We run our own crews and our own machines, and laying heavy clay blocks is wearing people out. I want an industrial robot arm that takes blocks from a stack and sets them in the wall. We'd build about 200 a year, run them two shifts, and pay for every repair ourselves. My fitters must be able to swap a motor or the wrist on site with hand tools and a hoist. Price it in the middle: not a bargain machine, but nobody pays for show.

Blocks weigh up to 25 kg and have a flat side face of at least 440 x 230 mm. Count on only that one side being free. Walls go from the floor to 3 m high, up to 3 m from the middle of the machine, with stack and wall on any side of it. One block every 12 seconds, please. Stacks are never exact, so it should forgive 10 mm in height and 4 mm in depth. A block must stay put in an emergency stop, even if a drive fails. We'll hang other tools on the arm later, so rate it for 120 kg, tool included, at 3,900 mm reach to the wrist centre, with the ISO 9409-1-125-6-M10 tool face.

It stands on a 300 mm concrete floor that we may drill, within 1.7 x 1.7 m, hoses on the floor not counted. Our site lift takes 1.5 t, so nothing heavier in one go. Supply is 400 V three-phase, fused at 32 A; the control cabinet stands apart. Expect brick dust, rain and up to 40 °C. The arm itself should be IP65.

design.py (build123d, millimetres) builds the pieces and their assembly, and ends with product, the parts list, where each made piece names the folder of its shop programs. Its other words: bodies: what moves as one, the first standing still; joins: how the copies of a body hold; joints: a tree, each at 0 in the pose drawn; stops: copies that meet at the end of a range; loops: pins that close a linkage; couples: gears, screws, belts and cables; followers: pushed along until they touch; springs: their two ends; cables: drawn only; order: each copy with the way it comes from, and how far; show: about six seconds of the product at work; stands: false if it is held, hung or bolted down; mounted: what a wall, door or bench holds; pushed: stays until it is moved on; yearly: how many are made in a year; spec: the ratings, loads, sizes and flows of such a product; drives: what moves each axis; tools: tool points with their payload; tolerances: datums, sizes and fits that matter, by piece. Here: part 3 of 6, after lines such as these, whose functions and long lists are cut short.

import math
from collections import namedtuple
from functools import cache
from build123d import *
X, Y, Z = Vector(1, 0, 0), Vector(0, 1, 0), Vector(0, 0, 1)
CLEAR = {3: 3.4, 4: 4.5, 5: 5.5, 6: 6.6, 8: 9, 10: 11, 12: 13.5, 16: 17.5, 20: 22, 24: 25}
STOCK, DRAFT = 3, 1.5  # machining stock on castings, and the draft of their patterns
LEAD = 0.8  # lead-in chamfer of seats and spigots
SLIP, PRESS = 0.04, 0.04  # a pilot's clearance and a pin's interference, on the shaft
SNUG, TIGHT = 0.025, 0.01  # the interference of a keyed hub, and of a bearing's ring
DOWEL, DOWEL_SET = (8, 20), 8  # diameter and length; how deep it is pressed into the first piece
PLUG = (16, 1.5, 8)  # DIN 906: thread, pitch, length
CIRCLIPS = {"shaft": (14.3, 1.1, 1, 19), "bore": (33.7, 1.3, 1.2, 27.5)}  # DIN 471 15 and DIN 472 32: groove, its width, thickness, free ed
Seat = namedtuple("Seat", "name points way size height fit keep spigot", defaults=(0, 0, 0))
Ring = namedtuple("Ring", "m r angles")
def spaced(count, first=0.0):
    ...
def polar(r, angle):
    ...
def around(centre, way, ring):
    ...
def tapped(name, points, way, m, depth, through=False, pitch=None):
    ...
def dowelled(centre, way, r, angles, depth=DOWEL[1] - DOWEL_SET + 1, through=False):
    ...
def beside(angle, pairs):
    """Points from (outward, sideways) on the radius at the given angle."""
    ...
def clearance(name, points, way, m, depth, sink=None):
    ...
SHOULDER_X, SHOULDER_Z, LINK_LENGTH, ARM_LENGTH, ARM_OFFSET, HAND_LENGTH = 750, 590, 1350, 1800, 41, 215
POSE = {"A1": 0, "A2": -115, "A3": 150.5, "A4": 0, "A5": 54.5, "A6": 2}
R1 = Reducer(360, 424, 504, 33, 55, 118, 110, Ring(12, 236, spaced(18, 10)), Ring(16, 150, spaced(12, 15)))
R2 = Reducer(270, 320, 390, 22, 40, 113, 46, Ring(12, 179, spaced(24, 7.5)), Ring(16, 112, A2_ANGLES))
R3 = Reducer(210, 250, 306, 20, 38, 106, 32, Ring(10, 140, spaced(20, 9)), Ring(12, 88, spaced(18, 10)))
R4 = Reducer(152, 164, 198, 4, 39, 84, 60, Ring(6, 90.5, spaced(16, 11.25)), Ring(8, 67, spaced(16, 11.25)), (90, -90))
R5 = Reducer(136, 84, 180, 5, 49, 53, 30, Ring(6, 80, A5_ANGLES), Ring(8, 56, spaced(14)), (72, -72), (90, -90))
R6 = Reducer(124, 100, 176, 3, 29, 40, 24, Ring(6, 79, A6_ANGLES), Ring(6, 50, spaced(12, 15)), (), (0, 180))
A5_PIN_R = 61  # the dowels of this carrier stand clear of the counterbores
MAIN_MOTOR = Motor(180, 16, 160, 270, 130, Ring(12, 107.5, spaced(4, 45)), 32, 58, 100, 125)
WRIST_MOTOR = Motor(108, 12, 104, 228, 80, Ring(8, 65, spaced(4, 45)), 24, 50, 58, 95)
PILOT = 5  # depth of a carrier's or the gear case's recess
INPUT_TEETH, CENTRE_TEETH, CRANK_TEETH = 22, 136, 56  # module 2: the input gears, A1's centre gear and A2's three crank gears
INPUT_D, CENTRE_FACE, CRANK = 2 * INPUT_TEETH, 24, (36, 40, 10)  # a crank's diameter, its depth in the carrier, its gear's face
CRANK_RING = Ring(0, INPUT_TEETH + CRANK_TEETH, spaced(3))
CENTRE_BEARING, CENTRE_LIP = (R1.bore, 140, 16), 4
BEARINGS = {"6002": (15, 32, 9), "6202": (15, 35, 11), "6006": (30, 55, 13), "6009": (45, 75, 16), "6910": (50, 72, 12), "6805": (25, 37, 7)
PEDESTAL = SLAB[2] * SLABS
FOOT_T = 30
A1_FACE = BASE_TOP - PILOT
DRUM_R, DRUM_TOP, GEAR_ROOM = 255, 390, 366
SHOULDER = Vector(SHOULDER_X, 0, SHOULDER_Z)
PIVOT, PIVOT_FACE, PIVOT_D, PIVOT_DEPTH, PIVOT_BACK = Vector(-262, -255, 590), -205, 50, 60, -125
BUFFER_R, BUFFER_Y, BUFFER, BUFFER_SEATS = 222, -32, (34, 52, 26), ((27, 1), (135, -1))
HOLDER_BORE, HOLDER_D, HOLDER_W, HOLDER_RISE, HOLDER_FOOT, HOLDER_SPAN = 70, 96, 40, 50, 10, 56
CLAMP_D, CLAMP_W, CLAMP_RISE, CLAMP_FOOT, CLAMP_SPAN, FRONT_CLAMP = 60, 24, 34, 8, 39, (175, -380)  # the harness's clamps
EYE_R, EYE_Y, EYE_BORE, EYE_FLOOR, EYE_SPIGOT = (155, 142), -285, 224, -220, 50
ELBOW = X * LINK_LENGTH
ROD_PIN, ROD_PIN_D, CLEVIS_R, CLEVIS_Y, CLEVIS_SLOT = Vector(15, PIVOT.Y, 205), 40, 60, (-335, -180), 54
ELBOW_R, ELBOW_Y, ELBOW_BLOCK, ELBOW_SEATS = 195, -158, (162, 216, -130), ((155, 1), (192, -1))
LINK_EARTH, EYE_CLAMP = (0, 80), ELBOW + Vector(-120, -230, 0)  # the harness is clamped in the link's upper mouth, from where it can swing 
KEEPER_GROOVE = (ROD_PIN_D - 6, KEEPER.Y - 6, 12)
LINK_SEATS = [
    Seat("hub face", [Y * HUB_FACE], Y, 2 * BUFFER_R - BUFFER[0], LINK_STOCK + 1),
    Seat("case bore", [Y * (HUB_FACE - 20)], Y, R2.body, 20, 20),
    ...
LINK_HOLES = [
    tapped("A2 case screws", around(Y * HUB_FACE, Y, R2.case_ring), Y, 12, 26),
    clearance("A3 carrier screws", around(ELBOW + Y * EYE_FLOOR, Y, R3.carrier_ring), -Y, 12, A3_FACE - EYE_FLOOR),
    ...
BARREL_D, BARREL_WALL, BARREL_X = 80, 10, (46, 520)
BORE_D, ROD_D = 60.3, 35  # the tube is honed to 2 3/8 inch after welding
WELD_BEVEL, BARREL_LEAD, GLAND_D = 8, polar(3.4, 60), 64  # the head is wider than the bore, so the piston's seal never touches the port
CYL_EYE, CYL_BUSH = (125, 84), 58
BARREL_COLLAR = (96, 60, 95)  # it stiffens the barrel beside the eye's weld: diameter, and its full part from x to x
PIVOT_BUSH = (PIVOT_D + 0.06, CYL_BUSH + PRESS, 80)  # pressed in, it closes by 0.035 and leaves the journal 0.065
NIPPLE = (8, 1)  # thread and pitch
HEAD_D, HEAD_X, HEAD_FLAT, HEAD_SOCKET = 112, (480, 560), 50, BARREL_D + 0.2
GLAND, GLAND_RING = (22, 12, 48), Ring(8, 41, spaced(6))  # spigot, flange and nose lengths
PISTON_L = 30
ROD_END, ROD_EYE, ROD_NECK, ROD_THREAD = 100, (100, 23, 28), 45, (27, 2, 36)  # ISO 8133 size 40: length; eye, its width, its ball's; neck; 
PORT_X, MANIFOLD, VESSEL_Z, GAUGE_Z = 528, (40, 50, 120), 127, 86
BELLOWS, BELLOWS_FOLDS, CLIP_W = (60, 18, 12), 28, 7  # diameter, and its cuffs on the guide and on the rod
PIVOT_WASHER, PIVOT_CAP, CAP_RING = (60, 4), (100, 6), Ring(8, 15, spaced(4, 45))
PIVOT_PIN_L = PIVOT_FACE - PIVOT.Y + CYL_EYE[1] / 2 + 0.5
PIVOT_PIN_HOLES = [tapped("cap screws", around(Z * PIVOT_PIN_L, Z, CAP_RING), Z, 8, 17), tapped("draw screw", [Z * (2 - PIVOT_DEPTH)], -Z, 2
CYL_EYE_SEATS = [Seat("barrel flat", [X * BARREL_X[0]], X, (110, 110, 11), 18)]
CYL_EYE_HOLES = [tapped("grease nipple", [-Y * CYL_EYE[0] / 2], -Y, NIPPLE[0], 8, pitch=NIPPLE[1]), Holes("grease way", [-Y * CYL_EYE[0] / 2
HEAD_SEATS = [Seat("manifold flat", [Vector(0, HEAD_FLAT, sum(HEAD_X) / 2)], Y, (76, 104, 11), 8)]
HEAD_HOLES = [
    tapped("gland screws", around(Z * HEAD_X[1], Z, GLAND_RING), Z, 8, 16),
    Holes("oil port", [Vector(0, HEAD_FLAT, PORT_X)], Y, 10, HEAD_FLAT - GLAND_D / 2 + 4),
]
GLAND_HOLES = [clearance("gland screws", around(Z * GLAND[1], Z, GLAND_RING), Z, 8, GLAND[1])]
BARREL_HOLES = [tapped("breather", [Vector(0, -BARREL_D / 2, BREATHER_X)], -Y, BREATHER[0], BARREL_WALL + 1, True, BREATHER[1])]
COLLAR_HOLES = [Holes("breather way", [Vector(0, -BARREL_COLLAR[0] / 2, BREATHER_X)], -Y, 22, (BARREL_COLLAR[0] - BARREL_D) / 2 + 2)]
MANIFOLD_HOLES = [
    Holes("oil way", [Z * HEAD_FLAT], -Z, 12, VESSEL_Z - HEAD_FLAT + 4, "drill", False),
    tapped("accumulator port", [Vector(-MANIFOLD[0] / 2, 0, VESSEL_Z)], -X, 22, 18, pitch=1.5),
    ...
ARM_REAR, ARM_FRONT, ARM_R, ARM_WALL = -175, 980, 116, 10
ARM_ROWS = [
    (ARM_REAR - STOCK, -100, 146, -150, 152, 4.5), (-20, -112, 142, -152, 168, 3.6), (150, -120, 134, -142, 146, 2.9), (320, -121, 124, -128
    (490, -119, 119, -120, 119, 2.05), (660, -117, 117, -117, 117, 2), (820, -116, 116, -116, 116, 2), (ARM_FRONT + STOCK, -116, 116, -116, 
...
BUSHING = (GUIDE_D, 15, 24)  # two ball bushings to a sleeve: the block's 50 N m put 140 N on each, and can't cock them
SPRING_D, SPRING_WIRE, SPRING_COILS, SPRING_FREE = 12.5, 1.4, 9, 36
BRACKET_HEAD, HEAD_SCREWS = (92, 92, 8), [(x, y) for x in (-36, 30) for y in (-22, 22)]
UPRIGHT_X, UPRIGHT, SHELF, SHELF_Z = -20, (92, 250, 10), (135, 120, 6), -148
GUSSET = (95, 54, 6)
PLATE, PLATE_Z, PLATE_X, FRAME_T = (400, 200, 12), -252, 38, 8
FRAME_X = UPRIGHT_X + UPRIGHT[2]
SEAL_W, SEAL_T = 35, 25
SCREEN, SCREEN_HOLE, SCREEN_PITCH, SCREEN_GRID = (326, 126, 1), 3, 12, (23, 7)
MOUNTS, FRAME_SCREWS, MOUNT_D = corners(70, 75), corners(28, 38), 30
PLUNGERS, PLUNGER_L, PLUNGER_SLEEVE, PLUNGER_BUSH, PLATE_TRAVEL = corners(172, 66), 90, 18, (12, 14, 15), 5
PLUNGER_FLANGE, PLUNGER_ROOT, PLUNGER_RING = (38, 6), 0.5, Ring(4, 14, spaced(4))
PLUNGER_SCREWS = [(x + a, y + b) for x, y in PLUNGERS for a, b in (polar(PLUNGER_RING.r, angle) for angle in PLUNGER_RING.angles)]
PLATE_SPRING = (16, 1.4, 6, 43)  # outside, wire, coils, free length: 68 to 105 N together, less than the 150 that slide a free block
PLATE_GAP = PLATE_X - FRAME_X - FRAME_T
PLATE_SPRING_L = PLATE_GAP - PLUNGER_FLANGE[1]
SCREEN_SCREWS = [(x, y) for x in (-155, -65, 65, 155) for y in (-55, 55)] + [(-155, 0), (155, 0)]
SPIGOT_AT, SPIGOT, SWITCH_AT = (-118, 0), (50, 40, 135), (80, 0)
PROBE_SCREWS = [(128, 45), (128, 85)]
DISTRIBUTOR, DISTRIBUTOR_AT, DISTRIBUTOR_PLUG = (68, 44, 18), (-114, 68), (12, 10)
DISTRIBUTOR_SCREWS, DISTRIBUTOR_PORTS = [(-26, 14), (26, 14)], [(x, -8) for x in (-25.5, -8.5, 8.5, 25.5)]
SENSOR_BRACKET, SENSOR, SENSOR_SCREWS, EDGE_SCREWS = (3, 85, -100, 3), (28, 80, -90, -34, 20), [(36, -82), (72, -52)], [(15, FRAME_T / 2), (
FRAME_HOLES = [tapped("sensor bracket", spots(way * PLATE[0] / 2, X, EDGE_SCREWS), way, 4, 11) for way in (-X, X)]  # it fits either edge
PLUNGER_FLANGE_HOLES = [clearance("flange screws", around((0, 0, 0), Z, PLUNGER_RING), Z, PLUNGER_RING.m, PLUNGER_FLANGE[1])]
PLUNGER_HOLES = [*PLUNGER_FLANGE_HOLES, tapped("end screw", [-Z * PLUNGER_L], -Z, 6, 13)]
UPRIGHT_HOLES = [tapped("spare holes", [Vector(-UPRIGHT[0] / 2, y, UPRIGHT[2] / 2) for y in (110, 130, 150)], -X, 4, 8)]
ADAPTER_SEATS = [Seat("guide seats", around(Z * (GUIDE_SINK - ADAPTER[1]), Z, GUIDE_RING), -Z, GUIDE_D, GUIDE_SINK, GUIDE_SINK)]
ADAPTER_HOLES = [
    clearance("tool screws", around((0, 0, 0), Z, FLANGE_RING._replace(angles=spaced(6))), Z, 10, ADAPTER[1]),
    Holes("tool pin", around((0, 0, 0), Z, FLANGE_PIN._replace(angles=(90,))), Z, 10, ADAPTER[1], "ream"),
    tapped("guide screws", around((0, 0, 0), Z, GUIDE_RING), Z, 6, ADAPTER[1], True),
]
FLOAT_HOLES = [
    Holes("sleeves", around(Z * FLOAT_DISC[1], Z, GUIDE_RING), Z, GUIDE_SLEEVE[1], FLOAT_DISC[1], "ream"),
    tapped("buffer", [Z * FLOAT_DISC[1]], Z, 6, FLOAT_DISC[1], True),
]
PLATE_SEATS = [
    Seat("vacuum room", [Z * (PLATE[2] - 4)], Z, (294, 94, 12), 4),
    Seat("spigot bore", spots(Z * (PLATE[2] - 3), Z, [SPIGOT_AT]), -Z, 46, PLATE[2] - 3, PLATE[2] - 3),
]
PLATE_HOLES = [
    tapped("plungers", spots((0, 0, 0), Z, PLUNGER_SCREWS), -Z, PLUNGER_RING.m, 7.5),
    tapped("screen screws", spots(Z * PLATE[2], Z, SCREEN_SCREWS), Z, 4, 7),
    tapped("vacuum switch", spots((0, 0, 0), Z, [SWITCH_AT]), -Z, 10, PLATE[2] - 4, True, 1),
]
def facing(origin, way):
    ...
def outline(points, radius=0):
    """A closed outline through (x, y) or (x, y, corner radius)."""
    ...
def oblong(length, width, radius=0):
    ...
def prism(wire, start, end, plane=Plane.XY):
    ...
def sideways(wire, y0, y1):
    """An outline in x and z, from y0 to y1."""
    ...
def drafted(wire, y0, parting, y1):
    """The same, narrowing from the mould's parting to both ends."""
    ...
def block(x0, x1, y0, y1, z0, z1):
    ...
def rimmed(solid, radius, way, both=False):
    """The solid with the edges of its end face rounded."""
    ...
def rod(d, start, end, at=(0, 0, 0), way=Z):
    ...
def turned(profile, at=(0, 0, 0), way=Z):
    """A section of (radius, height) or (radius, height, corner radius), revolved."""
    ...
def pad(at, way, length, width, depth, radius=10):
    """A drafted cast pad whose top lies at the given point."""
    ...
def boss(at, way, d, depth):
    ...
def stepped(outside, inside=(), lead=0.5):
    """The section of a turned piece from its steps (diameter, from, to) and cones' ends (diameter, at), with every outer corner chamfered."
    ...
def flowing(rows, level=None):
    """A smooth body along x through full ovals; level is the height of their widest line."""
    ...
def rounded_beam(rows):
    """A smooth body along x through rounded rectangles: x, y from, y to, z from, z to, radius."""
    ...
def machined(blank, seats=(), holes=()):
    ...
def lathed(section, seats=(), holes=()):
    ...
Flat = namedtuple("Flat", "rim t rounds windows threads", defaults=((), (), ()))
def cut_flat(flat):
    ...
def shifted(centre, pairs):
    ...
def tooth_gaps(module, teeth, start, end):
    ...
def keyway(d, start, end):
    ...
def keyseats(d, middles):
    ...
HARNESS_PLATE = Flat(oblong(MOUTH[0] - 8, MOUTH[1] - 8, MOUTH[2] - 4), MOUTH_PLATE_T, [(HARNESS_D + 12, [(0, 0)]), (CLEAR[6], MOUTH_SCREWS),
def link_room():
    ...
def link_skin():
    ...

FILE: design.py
@cache
def link_casting():
    with BuildPart() as link:
        add(link_skin())
        add(link_room(), mode=Mode.SUBTRACT)
        add(pad(EYE_CLAMP + Z * 15, -Y, CLAMP_W - 2, 2 * CLAMP_SPAN - 8, 16, 6))
    return link.part


def make_link_arm():
    return machined(link_casting(), LINK_SEATS, LINK_HOLES)


def make_harness_plate():
    return cut_flat(HARNESS_PLATE)


# ---------------------------------------------------------------- Frames of the links, as drawn

BASE = Pos(0, 0, PEDESTAL + FOOT_T)
COLUMN = BASE * Rot(0, 0, POSE["A1"])
LINK = COLUMN * Pos(SHOULDER) * Rot(0, POSE["A2"], 0)
ARM = LINK * Pos(ELBOW) * Rot(0, POSE["A3"], 0) * Pos(-ARM_ELBOW)
WRIST = ARM * Pos(ARM_LENGTH, 0, 0) * Rot(POSE["A4"], 0, 0)
HAND = WRIST * Rot(0, POSE["A5"], 0)
FLANGE = HAND * Rot(POSE["A6"], 0, 0)
TOOL = FLANGE * Pos(HAND_LENGTH, 0, 0) * Rot(0, -90, 0)
BALANCE_SPAN = (COLUMN.inverse() * LINK * Pos(ROD_PIN)).position - PIVOT
BALANCE = COLUMN * Pos(PIVOT) * Rot(0, -math.degrees(math.atan2(BALANCE_SPAN.Z, BALANCE_SPAN.X)), 0)

# ---------------------------------------------------------------- Counterbalance

ROD_LENGTH, ROD_FLATS = 598, (30, 22, 545)  # the spanner flats: across, length, place
ROD_START = BALANCE_SPAN.length - ROD_END - ROD_LENGTH
BELLOWS_START = HEAD_X[1] + sum(GLAND[1:]) - BELLOWS[1]
BELLOWS_L = ROD_START + ROD_LENGTH - 1 - BELLOWS_START
SEAL_CORD = 3
# Grooves: diameter, start, width. The piston has its seal between two guide bands, and no metal touches the bore
GLAND_GROOVE, PISTON_GROOVE, BAND_GROOVES = (GLAND_D - 4.8, -12, 4), (BORE_D - 11, -15, 4.2), [(BORE_D - 3, z, 5.6) for z in (-26, -5)]
ROD_SEAL, WIPER, WIPER_LIP = (ROD_D, 45, 8), (ROD_D, 43, 5), (40.5, 2)  # both are folded to a kidney and snap into closed grooves, ISO 5597 and ISO 6195 A
PISTON_NOSE, PISTON_RING, NOSE_GROOVE = (50, 16), (ROD_D - 1, 2.5), (ROD_D + 4, 8, 3.3)  # an O-ring in the piston's socket seals on the rod's chrome
ROD_LEAD = polar(3, 60)  # seals and piston go on over this cone, and never cross the flats
PIVOT_PIN_SECTION = stepped([(PIVOT_D + PRESS, 2 - PIVOT_DEPTH, 0), (68, 0, PIVOT_PIN_L - CYL_EYE[1] - 1), (PIVOT_D - SLIP, PIVOT_PIN_L - CYL_EYE[1] - 1, PIVOT_PIN_L)], lead=1)
ROD_PIN_SECTION = stepped([(ROD_PIN_D - SNUG, *CLEVIS_Y)], lead=1)
CYL_EYE_SECTION = stepped([(CYL_EYE[0], -CYL_EYE[1] / 2, CYL_EYE[1] / 2)], [(CYL_BUSH, -CYL_EYE[1] / 2, CYL_EYE[1] / 2)], 1)
HEAD_SECTION = stepped(  # the socket's mouth is bevelled for a groove weld under the fillet
    [(HEAD_D, *HEAD_X)],
    [(HEAD_SOCKET + 2 * WELD_BEVEL, HEAD_X[0]), (HEAD_SOCKET, HEAD_X[0] + WELD_BEVEL, BARREL_X[1]), (GLAND_D, BARREL_X[1], HEAD_X[1])], 1,
)
BARREL_SECTION = [  # bevelled for a full weld to the eye
    (BARREL_D / 2 - WELD_BEVEL, BARREL_X[0]), (BARREL_D / 2, BARREL_X[0] + WELD_BEVEL), (BARREL_D / 2, BARREL_X[1]),
    (BORE_D / 2 + BARREL_LEAD[0], BARREL_X[1]), (BORE_D / 2, BARREL_X[1] - BARREL_LEAD[1]), (BORE_D / 2, BARREL_X[0]),
]
COLLAR_SECTION = [
    (BARREL_D / 2 + 0.2, BARREL_X[0] + WELD_BEVEL), (BARREL_D / 2 + 3, BARREL_X[0] + WELD_BEVEL), (BARREL_COLLAR[0] / 2, BARREL_COLLAR[1]),
    (BARREL_COLLAR[0] / 2, BARREL_COLLAR[2] - 3), (BARREL_COLLAR[0] / 2 - 3, BARREL_COLLAR[2]), (BARREL_D / 2 + 0.2, BARREL_COLLAR[2]),
]
GLAND_FLANGE, GLAND_NOSE, GLAND_END = 100, 50, sum(GLAND[1:])
LIP_Z = GLAND_END - WIPER_LIP[1]
SEAL_GROOVE, WIPER_GROOVE = (ROD_SEAL[1], 5 - GLAND[0], ROD_SEAL[2]), (WIPER[1], LIP_Z - WIPER[2], WIPER[2])
GLAND_SECTION = stepped(
    [(GLAND_D - SLIP, -GLAND[0], 0), (GLAND_FLANGE, 0, GLAND[1]), (GLAND_NOSE, GLAND[1], GLAND_END)],
    [(ROD_D + 0.08, -GLAND[0], LIP_Z - 1), (WIPER_LIP[0], LIP_Z - 1, GLAND_END)],
)
PISTON_SECTION = stepped([(BORE_D - 0.5, -PISTON_L, PILOT), (PISTON_NOSE[0], PILOT, PISTON_NOSE[1])], [(20.5, -PISTON_L, 0), (ROD_D + SLIP, 0, PISTON_NOSE[1])], 0.3)
ROD_SECTION = [(ROD_D / 2 - ROD_LEAD[0], 0), (ROD_D / 2, ROD_LEAD[1]), *stepped([(ROD_D, 0, ROD_LENGTH)], lead=0.4)[2:]]
ROD_HOLES = [tapped("piston screw", [Vector()], -Z, 20, 34), tapped("rod end", [Z * ROD_LENGTH], Z, ROD_THREAD[0], ROD_THREAD[2] + 2, pitch=ROD_THREAD[1])]
ROD_SEATS = [Seat("spanner flat", [way * ROD_FLATS[0] / 2 + Z * ROD_FLATS[2]], way, (ROD_D + 6, ROD_FLATS[1], 7), 3) for way in (X, -X)]
PIVOT_CAP_PLATE = Flat(Wire.make_circle(PIVOT_CAP[0] / 2), PIVOT_CAP[1], [(CLEAR[8], [polar(CAP_RING.r, a) for a in CAP_RING.angles])])


def grooved(piece, *grooves, inside=False):
    with BuildPart() as part:
        add(piece)
        add([rod(d, z, z + width) if inside else tube(2 * d, d, z, z + width) for d, z, width in grooves], mode=Mode.SUBTRACT)
    return part.part


def make_pivot_pin():
    return lathed(PIVOT_PIN_SECTION, holes=PIVOT_PIN_HOLES)


def make_pivot_cap():
    return cut_flat(PIVOT_CAP_PLATE)


def make_rod_pin():
    return grooved(lathed(ROD_PIN_SECTION), KEEPER_GROOVE)


def make_cylinder_eye():
    return lathed(CYL_EYE_SECTION, CYL_EYE_SEATS, CYL_EYE_HOLES)


def make_cylinder_barrel():
    return lathed(BARREL_SECTION, holes=BARREL_HOLES)


def make_barrel_collar():
    return lathed(COLLAR_SECTION, holes=COLLAR_HOLES)


def make_cylinder_head():
    return lathed(HEAD_SECTION, HEAD_SEATS, HEAD_HOLES)


def make_manifold():
    with BuildPart() as manifold:
        with Locations((0, 0, HEAD_FLAT)):
            Box(*MANIFOLD, align=(Align.CENTER, Align.CENTER, Align.MIN))
    return machined(manifold.part, holes=MANIFOLD_HOLES)


def make_rod_guide():
    return grooved(grooved(lathed(GLAND_SECTION, holes=GLAND_HOLES), GLAND_GROOVE), SEAL_GROOVE, WIPER_GROOVE, inside=True)


def make_piston():
    return grooved(grooved(lathed(PISTON_SECTION), PISTON_GROOVE, *BAND_GROOVES), NOSE_GROOVE, inside=True)


def make_piston_rod():
    return lathed(ROD_SECTION, ROD_SEATS, ROD_HOLES)


def tube(d, bore, start, end):
    with BuildPart() as piece:
        with BuildSketch(Plane.XY.offset(start)):
            Circle(d / 2)
            if bore:
                Circle(bore / 2, mode=Mode.SUBTRACT)
        extrude(amount=end - start)
    return piece.part


# ---------------------------------------------------------------- Forearm


@cache
def forearm_skin():
    face = ARM_BOSS_Y - STOCK
    with BuildPart() as arm:
        add(flowing(ARM_ROWS, 0))
        add(turned([(0, face), (ARM_BOSS_R, face), (ARM_BOSS_R, -50, 40), (100, -10), (0, -10)], ARM_ELBOW, Y))
        add(boss(ARM_ELBOW + Y * (A3_MOTOR_Y + STOCK), Y, 246, 80))
        add(pad(MAST_PAD + Z * STOCK, Z, MAST_FOOT[0], MAST_FOOT[1], 45))
        add(pad(ARM_PAD + Z * STOCK, Z, 136, 66, 18))
        for inner, *ends in ELBOW_LUG:
            near, far = (beside(angle, [(r, -side * BUFFER[2]) for r in (inner, ELBOW_R + 19)]) for angle, side in ELBOW_FACES)
            add(Pos(ARM_ELBOW) * sideways(outline(near + far[::-1], 4), *ends))
        for side in (1, -1):
            centres = [Vector(x, side * polar(r, angle)[0], polar(r, angle)[1]) for x, r, angle in CREASE]
            add(Solid.make_loft([Wire.make_circle(CREASE_R, facing(p, X)) for p in centres]))
            start, end, half = ARM_LAND
            roofs = [[Vector(x + out * s * 3, side * (half + out), z) for out, z in ((0, 0), (-1, 35), (10, 35), (10, -35), (-1, -35))] for x, s in ((start, -1), (end, 1))]
            add(Solid.make_loft([Wire.make_polygon(roof) for roof in roofs], True), mode=Mode.SUBTRACT)
        add(boss(ARM_PLUG, Z, 30, 14))
        land, room = R3.body / 2 - STOCK, R3.body / 2 + 2
        add(turned([(0, face), (land, face), (land, face + 18), (room, face + 22), (room, A3_WALL[0], 3), (0, A3_WALL[0])], ARM_ELBOW, Y), mode=Mode.SUBTRACT)
    return arm.part


@cache
def forearm_room():
    with BuildPart() as room:
        add(flowing(ARM_ROOM, 0))
        add(rod(R3.body + 30, ARM_BOSS_Y, A3_WALL[1], ARM_ELBOW, Y), mode=Mode.SUBTRACT)
        add(rod(240, A3_MOTOR_Y - 36, A3_MOTOR_Y, ARM_ELBOW, Y), mode=Mode.SUBTRACT)
        add(pad(MAST_PAD - Z * 32, -Z, *MAST_FOOT[:2], 40), mode=Mode.SUBTRACT)
        add(pad(ARM_PAD - Z * 24, -Z, 136, 66, 20), mode=Mode.SUBTRACT)
        add(rod(INPUT_SEAL[1] - 8, A3_WALL[0] - 5, 0, ARM_ELBOW, Y))
        add(rod(MAIN_MOTOR.pilot - 2 * STOCK, 60, A3_MOTOR_Y + 10, ARM_ELBOW, Y))
        add([rod(WRIST_MOTOR.pilot - 4, -10, 30, p, X) for p in WRIST_MOTORS])
        add(rod(CASE_BORE - 6, FRONT_WALL, ARM_FRONT + 10, way=X))
        add(rod(30, ARM_FRONT - 14, ARM_FRONT, way=X))
        add(boss(STAGE_IDLER + X * STOCK, X, 26, 8), mode=Mode.SUBTRACT)
        add([rod(29, -40, 10, p, X) for p in around(X * ARM_FRONT, X, SHAFT_RING)])
        half, r = STEADY_LUG[1] / 2, STEADY_HOLE / 2
        for angle, p in zip(SHAFT_RING.angles, around(X * STEADY_X, X, SHAFT_RING)):  # the steadies' lugs, with flared mouths
            add(block(STEADY_X - half, STEADY_X + half, SHAFT_RING.r, 2 * SHAFT_RING.r, -22, 22).rotate(Axis.X, angle), mode=Mode.SUBTRACT)
            add(rod(STEADY_LUG[0], -half, half, p, X), mode=Mode.SUBTRACT)
            add(turned([(0, -half - 1), (r + STEADY_FLARE[0] + 0.5, -half - 1), (r - STOCK, STEADY_FLARE[1] - half), (r - STOCK, half + 1), (0, half + 1)], p, X))
    return room.part


@cache
def forearm_casting():
    with BuildPart() as arm:
        add(forearm_skin())
        add(forearm_room(), mode=Mode.SUBTRACT)
    return arm.part


def make_forearm():
    return machined(forearm_casting(), ARM_SEATS, ARM_HOLES)


@cache
def gear_case_casting():
    rear, front, r = ARM_FRONT - STOCK, CASE_FRONT + STOCK, CASE_BORE / 2 - STOCK
    with BuildPart() as case:
        add(turned([(r, rear - 4), (r + 9, rear - 4), (r + 10, rear), (ARM_R, rear), (ARM_R, front), (32, front), (32, CASE_WALL), (r, CASE_WALL, 4)]))
        add(boss(CASE_PLUG, -Y, 28, 10))
        add([rod(SHAFT_RELIEF, rear - 5, CASE_WALL, p) for p in around((0, 0, 0), Z, SHAFT_RING)], mode=Mode.SUBTRACT)
    return case.part

def make_gear_case():
    return machined(gear_case_casting(), CASE_SEATS, CASE_HOLES)


@cache
def extension_casting():
    rear, flange, front, r = CASE_FRONT - STOCK, CASE_FRONT + EXTENSION_FLANGE, EXTENSION_FRONT + STOCK, EXTENSION_R
    rim, land, inner = R4.flange / 2, R4.body / 2 - STOCK, EXTENSION_R - ARM_WALL
    with BuildPart() as extension:
        add(turned([
            (33, rear - 3), (68, rear - 3), (69, rear), (ARM_R, rear), (ARM_R, flange), (r, flange, 2), (r, front - 36), (rim, front - 30), (rim, front),
            (land, front), (land, front - 24), (inner, front - 32), (inner, flange, 8), (33, flange),
        ]))
        for side in (1, -1):  # wedge-shaped lugs for the A4 zero gauge
            foot, top = (facing((side * x, 0, front - z), X) * oblong(*size, 3) for x, z, size in ((r - 4, 42, (20, 66)), (r + 12, 26, (18, 32))))
            add(Solid.make_loft([foot, top], True))
            add(pad((side * (r + 5), 0, front - 44), X * side, 64, 14, 12, 4))
    return extension.part


def make_arm_extension():
    return machined(extension_casting(), EXTENSION_SEATS, EXTENSION_HOLES)


def make_long_shaft():
    mouth = [(0, 0), (SPLINE_MOUTH / 2, 0), (0, SPLINE_MOUTH / 2)]
    with BuildPart() as shaft:
        add(tube(LONG_SHAFT[0], LONG_SHAFT[0] - 2 * LONG_SHAFT[1], *LONG_ENDS))
        add([prism(outline(SPLINE_SOCKET), *ends) for ends in LONG_SOCKETS], mode=Mode.SUBTRACT)
        add([turned(mouth, Z * end, way) for end, way in zip(LONG_ENDS, (Z, -Z))], mode=Mode.SUBTRACT)
    return shaft.part


STEADY_L, (_, STEADY_SEAT, STEADY_DEPTH) = STEADY_SLEEVE[1] + STEADY_NOSE[1], BEARINGS["6806"]
STEADY_SECTION = stepped([(STEADY_SLEEVE[0], 0, STEADY_SLEEVE[1]), (STEADY_NOSE[0], STEADY_L)], [(STEADY_SEAT + SLIP, 0, STEADY_DEPTH), (STEADY_BORE, STEADY_DEPTH, STEADY_L)], 0.3)


def make_steady_sleeve():
    return grooved(lathed(STEADY_SECTION), *STEADY_GROOVES)


def pinion_teeth(axis):
    return NESTED[axis].wheel - 1, NESTED[axis].wheel + WHEEL_FACE + 1


def pinion_section(axis):
    (start, end), seat = pinion_teeth(axis), CASE_WALL - STOCK
    journal, shoulder = BEARINGS["6805"][0], PINION_REAR + BEARINGS["6805"][2]
    return stepped([
        (SPLINE_D, PINION_START, PINION_REAR - 11), (journal, PINION_REAR - 9, shoulder), (journal + 2, shoulder, start),
        (STAGE_MODULE * (PINION_TEETH + 2), start, end), (20, end, seat), (NEEDLES[0], seat, CUP_FLOOR + NEEDLES[2] + 1), PINION_TIP,
    ])


def pinion_necks(axis):
    """They clear the hob and the other wheels: diameter, start, length."""
    start = PINION_REAR + BEARINGS["6805"][2] + 2
    return [(19, LONG_ENDS[1], PINION_REAR - 11 - LONG_ENDS[1]), (22, start, pinion_teeth(axis)[0] - start)]


def make_pinion(axis):
    with BuildPart() as pinion:
        add(grooved(lathed(pinion_section(axis)), *pinion_necks(axis)))
        add(tooth_gaps(*SPLINE, PINION_START, LONG_ENDS[1]), mode=Mode.SUBTRACT)
        add(tooth_gaps(STAGE_MODULE, PINION_TEETH, *pinion_teeth(axis)), mode=Mode.SUBTRACT)
    return pinion.part


def wheel_bore(axis):
    return NESTED[axis].d - (SNUG if NESTED[axis].bearing else TIGHT)


def wheel_section(axis):
    """A web between bearing and bore stops a wheel on its tube; A6's has a nose that bears on the next bearing's inner ring."""
    n = NESTED[axis]
    tip = STAGE_MODULE * (n.teeth + 2)
    rim = [(tip - 2 * TOOTH_LEAD, 0), (tip, TOOTH_LEAD, WHEEL_FACE)]
    if not n.bearing:
        return stepped([*rim, (2 * n.d, WHEEL_FACE, n.width - 2), (n.d + 6, n.width - 2, n.width)], [(wheel_bore(axis), 0, n.width)])
    _, seat, depth = BEARINGS[n.bearing]
    web = n.start - n.wheel
    return stepped([*rim, (n.d + 24, WHEEL_FACE, n.width)], [(seat, 0, depth), (n.d - 4, depth, web), (wheel_bore(axis), web, n.width)])


def make_wheel(axis):
    with BuildPart() as wheel:
        add(lathed(wheel_section(axis)))
        add(tooth_gaps(STAGE_MODULE, NESTED[axis].teeth, 0, WHEEL_FACE), mode=Mode.SUBTRACT)
        add(keyway(NESTED[axis].d, 0, NESTED[axis].width), mode=Mode.SUBTRACT)
    return wheel.part


def nested_keys(axis):
    n = NESTED[axis]
    return n.wheel + n.width - 11, n.end - KEYS[n.d][1] / 2 - 2


def nested_section(axis):
    n = NESTED[axis]
    rim = stepped([(n.d, n.start, n.end)], lead=0.4)[:-2]
    return rim + [(n.bore / 2, n.end), (n.bore / 2, n.start)]


def make_nested_shaft(axis):
    return lathed(nested_section(axis), keyseats(NESTED[axis].d, nested_keys(axis)), {"A5": NEEDLE_SEATS, "A6": END_THREAD}.get(axis, ()))


# ---------------------------------------------------------------- Wrist

SLEEVE_SECTION = stepped(
    [(SLEEVE_COLLAR - SLIP, NECK_X - PILOT + 0.2, NECK_X + PILOT), (SLEEVE_D + PRESS, NECK_X + PILOT, NECK_X + SLEEVE_SEAT), (SLEEVE_D - 1, NECK_X + SLEEVE_SEAT + 2, SLEEVE_END)],
    [(SLEEVE_BORE, NECK_X - PILOT + 0.2, SLEEVE_END - 13), (BEARINGS["6006"][1], SLEEVE_END - 13, SLEEVE_END)],
)
CROSS_COLLAR = (CROSS_BEARINGS[0] + INNER_W, CROSS_BEARINGS[1])
CROSS_SECTION = stepped([(CROSS_D, CROSS_ENDS[0], CROSS_COLLAR[0]), (19, *CROSS_COLLAR), (CROSS_D, CROSS_COLLAR[1], CROSS_ENDS[1] + 3)])
CROSS_KEYS = (CROSS_ENDS[0] + 9, CROSS_ENDS[1] - 9)
SPUR_TIP, SPUR_HUB = SPUR_MODULE * (SPUR_TEETH + 2), 4
SPUR_SECTION = stepped([(20, -SPUR_HUB, 0), (SPUR_TIP, 0, SPUR_FACE)], [(CROSS_D - SNUG, -SPUR_HUB, SPUR_FACE)])
IDLER_SEAT = (3.5, 12.5)  # the bearing's faces in an idler
IDLER_PIN_SECTION = stepped([(IDLER_PIN + PRESS, -22, 0), (19, 0, SPUR_HUB + IDLER_SEAT[0]), (CROSS_D, SPUR_HUB + IDLER_SEAT[0], SPUR_HUB + SPUR_FACE)])
CROSS_GROOVE, PIN_GROOVE = ((CIRCLIPS["shaft"][0], z, CIRCLIPS["shaft"][1]) for z in (CROSS_ENDS[1], SPUR_HUB + IDLER_SEAT[1]))
IDLER_GROOVE = (CIRCLIPS["bore"][0], IDLER_SEAT[0] - CIRCLIPS["bore"][1], CIRCLIPS["bore"][1])
FLANGE_SECTION = stepped([(40 - SLIP, -4, 0), (FLANGE_D, 0, FLANGE_T)], [(20, -4, FLANGE_T - FLANGE_RECESS[1]), (FLANGE_RECESS[0], FLANGE_T - FLANGE_RECESS[1], FLANGE_T)], LEAD)


@cache
def wrist_casting():
    seat, stub = A5_SEAT + STOCK, SPUR_Y - 12 - STOCK
    with BuildPart() as wrist:
        add(flowing(NECK_ROWS))
        add(turned([
            (0, seat), (R5.flange / 2, seat), (R5.flange / 2, A5_SEAT - A5_FLANGE_T), (WRIST_R, A5_SEAT - A5_FLANGE_T, 6),
            (WRIST_R, WRIST_SIDE, 9), (31, WRIST_SIDE), (28, stub), (0, stub),
        ], way=Y))
        add(pad((-135, -53, 0), -Y, 76, 26, 9, 4))  # land for the rating plate
        add([boss(p, way, 26, 12) for p, way in WRIST_PLUGS])
        with Locations(*around(X * SCALLOPS[0], X, Ring(0, SCALLOPS[1], (148, 212)))):
            Sphere(SCALLOPS[2], mode=Mode.SUBTRACT)
        add(rod(NECK_FLANGE[0], NECK_X - STOCK, NECK_X + NECK_FLANGE[1], way=X))
        land, room = SLEEVE_D / 2 - STOCK, SLEEVE_D / 2 + STOCK
        add(turned([(0, NECK_X - 5), (land, NECK_X - 5), (land, NECK_X + SLEEVE_SEAT - 1), (room, NECK_X + SLEEVE_SEAT + 4), (room, -21), (0, -21)], way=X), mode=Mode.SUBTRACT)
        add(turned([(0, STOCK - CROSS_BEARINGS[0]), (39, STOCK - CROSS_BEARINGS[0], 5), (39, seat), (0, seat)], way=Y), mode=Mode.SUBTRACT)
    return wrist.part


def make_wrist_body():
    return machined(wrist_casting(), WRIST_SEATS, WRIST_HOLES)


@cache
def swivel_casting():
    with BuildPart() as swivel:
        add(rounded_beam(BRIDGE_ROWS))
        split(bisect_by=facing(Y * (SPUR_Y - STOCK), Y))
        add(rimmed(sideways(outline(CHEEK_OUTLINE), *CHEEK_Y), 16, Y))
        add([boss(SWIVEL_PLUG, -Z, 26, 18), boss(A6_GAUGE, Y, 11, 12)])
        add(rounded_beam(BRIDGE_ROOM), mode=Mode.SUBTRACT)
        add(rod(SPUR_PILOT - 8, SPUR_Y - 5, 0, X * CROSS_X[1], Y), mode=Mode.SUBTRACT)
        add(rod(SPUR_PILOT, CROSS_X[1], HAND_LENGTH, way=X), mode=Mode.SUBTRACT)
        add(boss(Y * (A5_FACE + 6), Y, 80, 12), mode=Mode.SUBTRACT)
    return swivel.part


def make_swivel_housing():
    return machined(swivel_casting(), SWIVEL_SEATS, SWIVEL_HOLES)


@cache
def spur_casting():
    with BuildPart() as housing:
        add(drafted(outline(COVER_OUTLINE), COVER_Y - STOCK, SPUR_FLOOR, SPUR_Y + STOCK))
        add(boss((CROSS_X[1], STOCK - CROSS_BEARINGS[0], 0), Y, SPUR_PILOT + 2 * STOCK, SPIGOT_L + 2))
        add(pad(SPUR_SEATS[1].points[0] - Y * STOCK, Y, 210, 62, 30, 30), mode=Mode.SUBTRACT)
    return housing.part


def make_spur_housing():
    return machined(spur_casting(), SPUR_SEATS, SPUR_HOLES)


@cache
def cover_casting():
    with BuildPart() as cover:
        add(rimmed(drafted(outline(COVER_OUTLINE), COVER_TOP, COVER_FLOOR, COVER_Y + STOCK), 9, -Y))
        add(boss(Y * (COVER_TOP - 2), -Y, 26, 4))
        add(pad((60, COVER_FLOOR, 0), -Y, 180, 60, 10, 28), mode=Mode.SUBTRACT)
    return cover.part


def make_wrist_cover():
    return machined(cover_casting(), COVER_SEATS, COVER_HOLES)


def make_bearing_sleeve():
    return lathed(SLEEVE_SECTION)


def make_cross_shaft():
    return grooved(lathed(CROSS_SECTION, keyseats(CROSS_D, CROSS_KEYS)), CROSS_GROOVE)


def make_spur_gear():
    with BuildPart() as gear:
        add(lathed(SPUR_SECTION))
        add(tooth_gaps(SPUR_MODULE, SPUR_TEETH, 0, SPUR_FACE), mode=Mode.SUBTRACT)
        add(keyway(CROSS_D, -SPUR_HUB, SPUR_FACE), mode=Mode.SUBTRACT)
    return gear.part


def idler_section(module):
    return stepped([(module * (IDLER_TEETH + 2), 0, SPUR_FACE)], [(BEARINGS["6002"][1], 0, IDLER_SEAT[1]), (27, IDLER_SEAT[1], SPUR_FACE)])


def make_idler(module):
    with BuildPart() as gear:
        add(grooved(lathed(idler_section(module)), IDLER_GROOVE, inside=True))
        add(tooth_gaps(module, IDLER_TEETH, 0, SPUR_FACE), mode=Mode.SUBTRACT)
    return gear.part


def make_idler_pin():
    return grooved(lathed(IDLER_PIN_SECTION), PIN_GROOVE)


def make_tool_flange():
    return lathed(FLANGE_SECTION, holes=FLANGE_HOLES)


# ---------------------------------------------------------------- Mast

MAST_PLATE = Flat(oblong(*MAST_FOOT[:2], 8), MAST_FOOT[2], [(CLEAR[8], MAST_SCREWS), (12, [(0, 0)])])
MAST_TOP = MAST_HEIGHT - MAST_TUBE / 2
GUARD = Pos(GUARD_AT) * Rot(0, 0, GUARD_YAW) * Location(Plane.XZ) * Pos(*polar(-GUARD_R, GUARD_CLAMP))
MAST_HOLDER = GUARD * Rot(0, 0, GUARD_CLAMP) * Location(Plane((GUARD_R + HOLDER_RISE - 0.5, 0, 0), Y, -X))
HANGER = Flat(Pos(-40, 0) * oblong(135, 2 * HOLDER_SPAN + 24, 10), HANGER_T, (), (), [(6, [(0, HOLDER_SPAN), (0, -HOLDER_SPAN)])])
HANGER_BACK = Plane(Pos(-MAST_PAD) * MAST_HOLDER * Pos(0, 0, -HANGER_T))


def square_tube(side, wall, plane, length):
    with BuildPart() as piece:
        with BuildSketch(plane):
            RectangleRounded(side, side, wall + 1)
            RectangleRounded(side - 2 * wall, side - 2 * wall, 1, mode=Mode.SUBTRACT)
        extrude(amount=length)
    return piece.part


def make_mast_foot():
    return cut_flat(MAST_PLATE)


def make_mast_post():
    with BuildPart() as post:
        add(square_tube(MAST_TUBE, MAST_WALL, Plane.XY.offset(MAST_FOOT[2]), MAST_HEIGHT))
        split(bisect_by=Plane((0, 0, MAST_TOP), z_dir=(-1, 0, -1)))
    return machined(post.part, holes=MAST_HOLES)


def make_mast_jib():
    with BuildPart() as jib:
        add(square_tube(MAST_TUBE, MAST_WALL, facing((-MAST_TUBE, 0, MAST_TOP), X), 2 * MAST_REACH))
        split(bisect_by=Plane((0, 0, MAST_TOP), z_dir=(1, 0, 1)))
        split(bisect_by=HANGER_BACK, keep=Keep.BOTTOM)
    return jib.part


def make_mast_brace():
    side, wall, leg = BRACE
    with BuildPart() as brace:
        add(square_tube(side, wall, facing(-X * leg, X), 2 * leg))
        for s in (1, -1):
            split(bisect_by=Plane((s * leg / math.sqrt(2), 0, 0), z_dir=(-s, 0, -1)))
    return brace.part


def make_mast_hanger():
    return cut_flat(HANGER)


# ---------------------------------------------------------------- Tool

ADAPTER_SECTION = stepped([(ADAPTER[0], -ADAPTER[1], 0), (FLANGE_RECESS[0] - SLIP, 0, PILOT)], [(40, -ADAPTER[1], PILOT)], LEAD)
GUIDE_END = GUIDE_SINK - ADAPTER[1] - GUIDE_L
SLEEVE_LENGTH = FLOAT_Z - FLOAT_DISC[1] - GUIDE_END
BUSHING_SEATS = [(z, z + BUSHING[2]) for z in (-SLEEVE_LENGTH, FLOAT_DISC[1] - BUSHING[2])]
GUIDE_SECTION = stepped(
    [(GUIDE_SLEEVE[0], -SLEEVE_LENGTH, 0), (GUIDE_SLEEVE[1] + SNUG, 0, FLOAT_DISC[1])],
    [(BUSHING[1], *BUSHING_SEATS[0]), (12, BUSHING_SEATS[0][1], BUSHING_SEATS[1][0]), (BUSHING[1], *BUSHING_SEATS[1])], 0.3,
)
PLUNGER_END = FRAME_T + PLATE_GAP - PLUNGER_L
PLUNGER_SECTION = stepped([(PLUNGER_BUSH[0] - SNUG, -PLUNGER_L, -PLUNGER_FLANGE[1] - PLUNGER_ROOT), (PLUNGER_BUSH[0] + 2 * PLUNGER_ROOT, -PLUNGER_FLANGE[1]), (PLUNGER_FLANGE[0], -PLUNGER_FLANGE[1], 0)])
PLUNGER_SLEEVE_SECTION = stepped(
    [(PLUNGER_SLEEVE, PLUNGER_END, -PLUNGER_FLANGE[1]), (PLUNGER_FLANGE[0], -PLUNGER_FLANGE[1], 0), (PLUNGER_SLEEVE, 0, FRAME_T)], [(PLUNGER_BUSH[1], PLUNGER_END, FRAME_T)], 0.3,
)
SENSOR_PLATE = Flat(
    outline([(SENSOR_BRACKET[i], SENSOR_BRACKET[j]) for i, j in ((0, 2), (1, 2))] + [(SENSOR_BRACKET[i], FRAME_T + 2) for i in (1, 0)], 4), SENSOR_BRACKET[3],
    [(CLEAR[4], SENSOR_SCREWS + EDGE_SCREWS)],
)
SPIGOT_SECTION = stepped([(SPIGOT[0], -SPIGOT[2], 0), (PLATE_SEATS[1].size - 0.2, 0, PLATE[2] - 4)], [(SPIGOT[1], -SPIGOT[2], PLATE[2] - 4)], 0.3)
FLOAT_PLATE = Flat(Wire.make_circle(FLOAT_DISC[0] / 2), FLOAT_DISC[1], (), (), [(8, HEAD_SCREWS)])
HEAD_PLATE = Flat(oblong(*BRACKET_HEAD[:2], 8), BRACKET_HEAD[2], [(CLEAR[8], HEAD_SCREWS)])
UPRIGHT_TOP = FLOAT_Z - FLOAT_DISC[1] - BRACKET_HEAD[2]
UPRIGHT_PLATE = Flat(Pos(0, UPRIGHT_TOP - PLATE_Z - UPRIGHT[1] / 2) * oblong(*UPRIGHT[:2]), UPRIGHT[2], (), (), [(8, FRAME_SCREWS)])
SHELF_PLATE = Flat(Pos(SHELF[0] / 2, 0) * oblong(*SHELF[:2], 8), SHELF[2], [(15, [(x - FRAME_X, y) for x, y in HEAD_SCREWS if x > 0])])  # key holes
GUSSET_PLATE = Flat(outline([(0, 0), (GUSSET[0], 0), (*GUSSET[:2], 48), (0, GUSSET[1])]), GUSSET[2])
FRAME_PLATE = Flat(
    oblong(*PLATE[:2], 5), FRAME_T,
    [(CLEAR[8], MOUNTS + FRAME_SCREWS), (SPIGOT[0] + 14, [SPIGOT_AT]), (34, [SWITCH_AT]), (CLEAR[6], PROBE_SCREWS), (PLUNGER_SLEEVE + 1, PLUNGERS)], (),
    [(4, PLUNGER_SCREWS + shifted(DISTRIBUTOR_AT, DISTRIBUTOR_SCREWS))],
)
PLATE_BLANK = Flat(oblong(*PLATE[:2], 3), PLATE[2])
SEAL_SHEET = Flat(oblong(*PLATE[:2], 3), SEAL_T, (), [oblong(PLATE[0] - 2 * SEAL_W, PLATE[1] - 2 * SEAL_W, 3)])
SCREEN_HOLES = [((i - (SCREEN_GRID[0] - 1) / 2) * SCREEN_PITCH, (j - (SCREEN_GRID[1] - 1) / 2) * SCREEN_PITCH) for i in range(SCREEN_GRID[0]) for j in range(SCREEN_GRID[1])]
SCREEN_SHEET = Flat(oblong(*SCREEN[:2], 4), SCREEN[2], [(CLEAR[4], SCREEN_SCREWS), (SCREEN_HOLE, SCREEN_HOLES)])


def make_tool_adapter():
    return lathed(ADAPTER_SECTION, ADAPTER_SEATS, ADAPTER_HOLES)


def make_float_disc():
    return machined(cut_flat(FLOAT_PLATE), holes=FLOAT_HOLES)


def make_guide_sleeve():
    return lathed(GUIDE_SECTION)


def make_float_spring():
    return tube(SPRING_D, SPRING_D - 2 * SPRING_WIRE, 0, -FLOAT_Z - ADAPTER[1])


def make_bracket_head():
    return cut_flat(HEAD_PLATE)


def make_bracket_upright():
    return machined(cut_flat(UPRIGHT_PLATE), holes=UPRIGHT_HOLES)


def make_bracket_shelf():
    return cut_flat(SHELF_PLATE)


def make_bracket_gusset():
    return cut_flat(GUSSET_PLATE)


def make_tool_frame():
    return machined(cut_flat(FRAME_PLATE), holes=FRAME_HOLES)


def make_sensor_bracket():
    return cut_flat(SENSOR_PLATE)


def make_plunger():
    return lathed(PLUNGER_SECTION, holes=PLUNGER_HOLES)


def make_plunger_sleeve():
    return lathed(PLUNGER_SLEEVE_SECTION, holes=PLUNGER_FLANGE_HOLES)


def make_plate_spring():
    outside, wire, *_ = PLATE_SPRING
    return tube(outside, outside - 2 * wire, 0, PLATE_SPRING_L)


def make_suction_plate():
    return machined(cut_flat(PLATE_BLANK), PLATE_SEATS, PLATE_HOLES)


def make_plate_seal():
    return cut_flat(SEAL_SHEET)


def make_screen():
    return cut_flat(SCREEN_SHEET)


def make_hose_spigot():
    return lathed(SPIGOT_SECTION)


# ---------------------------------------------------------------- Bought parts

CAP_HEADS = {3: (5.5, 2.5), 4: (7, 3), 6: (10, 5), 8: (13, 6), 10: (16, 8), 12: (18, 10), 16: (24, 14), 20: (30, 17)}
HEXAGONS = {4: (7, 3.2), 6: (10, 5.2), 8: (13, 6.8), 20: (30, 18), 24: (36, 15)}
RUN = 0.1  # gap between the parts of a unit that turn in each other


def hexagon(flats, start, end):
    return prism(outline([polar(flats / math.sqrt(3), a) for a in spaced(6)]), start, end)


def joined(solids, less=()):
    with BuildPart() as piece:
        for solid in solids:
            add(solid)
        for solid in less:
            add(solid, mode=Mode.SUBTRACT)
    return piece.part


@cache
def make_ring(bore, outside, width):
    return tube(outside, bore, 0, width)


@cache
def make_screw(m, length):
    head, key = CAP_HEADS[m]
    section = [(0, -length), (m / 2, -length), (m / 2, 0), (head / 2, 0), (head / 2, 0.9 * m), (0.44 * head, m), (0, m)]
    return joined([turned(section)], [hexagon(key, 0.45 * m, m)])


def make_bolt(m, length, head):
    return joined([rod(m, -length, 0), hexagon(HEXAGONS[m][0], 0, head)])


def make_nut(m):
    return joined([hexagon(HEXAGONS[m][0], 0, HEXAGONS[m][1])], [rod(m, 0, m)])


def make_shoulder_screw(head, length, thread):
    return joined([rod(head, 0, 5.5), rod(GUIDE_D - TIGHT, -length, 0), rod(6, -length - thread, 0)], [hexagon(4, 2, 6)])


def make_oil_plug():
    return joined([rod(PLUG[0], -PLUG[2], 0)], [hexagon(8, -5, 0)])


def make_cover_plug():
    return joined([rod(PLUG[0], -12, 0), rod(22, 0, 5)], [hexagon(8, -2, 5)])


def make_grease_nipple():
    return joined([rod(NIPPLE[0], -5.5, 0), hexagon(9, 0, 3), turned([(0, 3), (2.5, 3), (2.5, 6), (3.25, 7.5), (1.5, 10), (0, 10)])], [rod(1.5, -6, 10)])


def make_circlip(kind):
    groove, _, thickness, edge = CIRCLIPS[kind]
    return joined([make_ring(*sorted((groove, edge)), thickness)], [block(0, groove, -1.5, 1.5, 0, thickness)])


def make_pivot_bush():
    bore, outside, length = PIVOT_BUSH
    grooves = [rod(bore + 2, length / 2 - 3, length / 2 + 3), tube(outside + 1, outside - 2, length / 2 - 3, length / 2 + 3)]
    return joined([make_ring(*PIVOT_BUSH)], [*grooves, rod(4, 0, outside, Z * length / 2, -Y)])


def make_plain_bush(bore, outside, length):
    return make_ring(bore + SNUG, outside + PRESS, length)


def make_key(d):
    width, length = KEYS[d]
    return joined([prism(oblong(width, length, width / 2 - 0.1), -KEY_SUNK, KEY_PROUD, Plane.YZ)])


def make_o_ring(bore, cord):
    with BuildPart() as ring:
        Torus((bore + cord) / 2, cord / 2)
    return ring.part


def make_lip_seal(shaft, seat, width):
    return make_ring(shaft - 0.3, seat + 0.3, width)


def make_race(number, inner):
    bore, outside, width = BEARINGS[number]
    middle = bore + 0.32 * (outside - bore)
    bore += SLIP if number == "6806" else -TIGHT  # the steady's is bonded
    return make_ring(bore, middle, width) if inner else make_ring(middle + RUN, outside + TIGHT, width)


def motor_rooms(motor):
    """Where the rotor's stack, the brake and the resolver begin, from the flange."""
    stack = motor.plate + 18
    return stack, stack + motor.stack + 14, motor.length - 36


def motor_plugs(motor):
    """The mouths of the power and the resolver plug, which look to the rear."""
    return [Vector(motor.body / 2 + 18, s * 20, motor.length - 42) for s in (1, -1)]


def make_motor_stator(motor):
    """Flange on z = 0, body above it, two keyed plugs on +x."""
    half, cap = motor.body / 2, motor.length - 42
    cut = half * 2 - (motor.ring.r - CAP_HEADS[motor.ring.m][0] / 2 - 2) * math.sqrt(2)
    body = [tuple(Vector(half, s * (half - cut)).rotate(Axis.Z, a))[:2] for a in spaced(4) for s in (-1, 1)]
    stack, _, resolver = motor_rooms(motor)
    with BuildPart() as stator:
        add(prism(oblong(motor.flange, motor.flange, 6), 0, motor.plate))
        add(prism(outline(body, 4), motor.plate, cap - 2))
        add(rod(motor.body - 8, cap - 2, cap))
        add(rimmed(prism(outline(body, 8), cap, motor.length - 7), 3, Z))
        add(pad(Z * motor.length, Z, 0.72 * motor.body, 0.72 * motor.body, 8, 6))
        add(turned(stepped([(motor.pilot - SLIP, -8, 1)])))
        for p in motor_plugs(motor):
            add(block(half - 1, p.X + 4, p.Y - 12, p.Y + 12, p.Z - 50, p.Z - 26))
            add(rod(26, -48, 0, p))
        add(rod(motor.shaft + RUN, -8, resolver + 26), mode=Mode.SUBTRACT)
        add(rod(motor.rotor + 2, stack - RUN, resolver - 4), mode=Mode.SUBTRACT)
        add(rod(52, resolver - 4, resolver + 20), mode=Mode.SUBTRACT)
        add(Pos(0, 0, -5.5) * make_ring(motor.pilot - 3.2, motor.pilot + 1, 2.8), mode=Mode.SUBTRACT)
    return machined(stator.part, holes=[clearance("screws", around((0, 0, 0), Z, motor.ring), -Z, motor.ring.m, motor.plate)])


def make_motor_rotor(motor):
    stack, brake, resolver = motor_rooms(motor)
    with BuildPart() as rotor:
        add(turned(stepped([(motor.shaft, -motor.reach, stack), (motor.rotor, stack, stack + motor.stack), (motor.shaft + 10, stack + motor.stack, brake - RUN), (motor.shaft, brake - RUN, resolver + 24)])))
        if motor is MAIN_MOTOR:
            add(block(0, motor.shaft / 2 + 3, -5, 5, 4 - motor.reach, -14))  # DIN 6885 key
        else:
            add(tooth_gaps(*SPLINE, -motor.reach, ARM_REAR - LONG_ENDS[0] + 2), mode=Mode.SUBTRACT)
    return rotor.part


def make_motor_brake(motor):
    _, brake, resolver = motor_rooms(motor)
    return tube(motor.rotor + 2, motor.shaft + RUN, brake, resolver - 4)


def make_motor_resolver(motor):
    start = motor_rooms(motor)[2]
    return tube(52, motor.shaft + 1, start, start + 20)


def reducer_holes(r):
    """The case's and the carrier's holes, for screws and for dowels."""
    m, points = r.case_ring.m, around(Z * r.front, Z, r.case_ring)
    case = clearance("case", points, -Z, m, r.back - r.front, (11, 7) if m == 6 else None)
    if r is R5:
        case = tapped("case", around(Z * r.back, Z, r.case_ring), Z, m, 16)
    carrier = tapped("carrier", around((0, 0, 0), Z, r.carrier_ring), -Z, r.carrier_ring.m, 2 * r.carrier_ring.m)
    case_pins = dowelled(Z * r.back, Z, r.case_ring.r, r.case_pins, r.back - r.front if r is R4 else DOWEL_SET, r is R4)
    return [case, case_pins], [carrier, dowelled((0, 0, 0), -Z, A5_PIN_R if r is R5 else r.carrier_ring.r, r.carrier_pins, DOWEL_SET)]


def main_bearings(r):
    """Where a main reducer's two angular-contact bearings begin; then their bore, outside and width."""
    return (r.back + 2, r.length - 22), (r.carrier - 20 + RUN, r.carrier + 20, 18)


def reducer_seal(r):
    return r.carrier, r.carrier + 16, 8

def carrier_end(r):
    return r.length if r.body > r.carrier else r.back - 6


def pilot_play(d):
    """The large seats are milled, not bored, and get more room."""
    return 3 * SLIP if d > 200 else SLIP


def make_reducer_case(r):
    """z runs from the carrier's face into the unit."""
    nose = [(r.body, r.front - 12, r.front)] if r.case_ring.m > 6 else []
    with BuildPart() as case:
        add(turned(stepped([*nose, (r.flange, r.front, r.back), (r.body - pilot_play(r.body), r.back, r.length)], lead=LEAD)))
        add(rod(r.carrier + RUN, 0, carrier_end(r) + RUN), mode=Mode.SUBTRACT)
        add(rod(r.bore + RUN, 0, r.length), mode=Mode.SUBTRACT)
        if r is R6:  # its counterbores are open to the rim
            add([block(r.case_ring.r, r.flange, -5.5, 5.5, 0, r.front + 7).rotate(Axis.Z, a) for a in r.case_ring.angles], mode=Mode.SUBTRACT)
        if nose:
            starts, size = main_bearings(r)
            add([rod(size[1], z, z + size[2]) for z in starts], mode=Mode.SUBTRACT)
            add(rod(reducer_seal(r)[1], 0, r.front - 4), mode=Mode.SUBTRACT)
            add(Pos(0, 0, r.back + 6) * make_ring(r.body - 4.8, r.body + 1, 4), mode=Mode.SUBTRACT)
    return machined(case.part, holes=reducer_holes(r)[0])


def make_reducer_carrier(r):
    with BuildPart() as carrier:
        add(turned(stepped([(r.carrier - pilot_play(r.carrier), 0, carrier_end(r))], lead=LEAD)))
        if r.case_ring.m > 6:
            starts, (bore, outside, width) = main_bearings(r)
            add([Pos(0, 0, z - RUN) * make_ring(bore - RUN, outside, width + 2 * RUN) for z in starts], mode=Mode.SUBTRACT)
        if r is R1:  # the tube that keeps the oil from the cables
            add(turned(stepped([(r.bore, r.length, DRUM_TOP - A1_FACE)], lead=1)))
            add(rod(r.bore - 6, 0, DRUM_TOP), mode=Mode.SUBTRACT)
        else:
            add(rod(r.bore + RUN, 0 if r in (R2, R4) else 10, r.length), mode=Mode.SUBTRACT)
        if r is R2:
            add([rod(CRANK[0] + RUN, -CRANK[1] - RUN, 0, p) for p in around(Z * r.length, Z, CRANK_RING)], mode=Mode.SUBTRACT)
        if r is R3:
            add(turned(stepped([(EYE_SPIGOT - SLIP, -12, 1)], lead=LEAD)))
        if r in (R4, R6):
            add(rod(SLEEVE_COLLAR if r is R4 else 40, 0, PILOT), mode=Mode.SUBTRACT)
    return machined(carrier.part, holes=reducer_holes(r)[1])


def make_input_gear(length, d):
    """A main reducer's input gear, from the motor's flange downward, keyed on the motor's shaft."""
    reach, shaft = MAIN_MOTOR.reach, MAIN_MOTOR.shaft
    return joined([rod(INPUT_D, -reach - 6, -10), rod(d, -length, -reach)], [rod(shaft - SNUG, -reach, 0), block(0, shaft / 2 + 3.2, -5, 5, -reach, 0)])


def make_centre_gear():
    _, outside, width = CENTRE_BEARING
    return joined([rod(2 * CENTRE_TEETH - RUN, 1, CENTRE_FACE)], [rod(outside + RUN, CENTRE_LIP - RUN, CENTRE_LIP + width + RUN), rod(outside - 8, 0, CENTRE_FACE)])


def make_crank():
    d, depth, face = CRANK
    return joined([rod(d, -depth, 1), rod(2 * CRANK_TEETH - RUN, RUN, face)])


def make_a4_input():
    n, seat = NESTED["A4"], A4_FACE - NESTED["A4"].end
    return joined([rod(R4.bore, 10, R4.length)], [rod(n.bore, 0, seat), rod(n.d - PRESS, seat, R4.length), keyway(n.d, seat, R4.length)])


def make_eccentric(r, d, start, end):
    """The input shaft of the A5 or A6 reducer, with its key."""
    return joined([rod(r.bore, 10 + RUN, start), rod(d, start, end), Pos(d / 2, 0, (start + end) / 2) * make_key(d)])
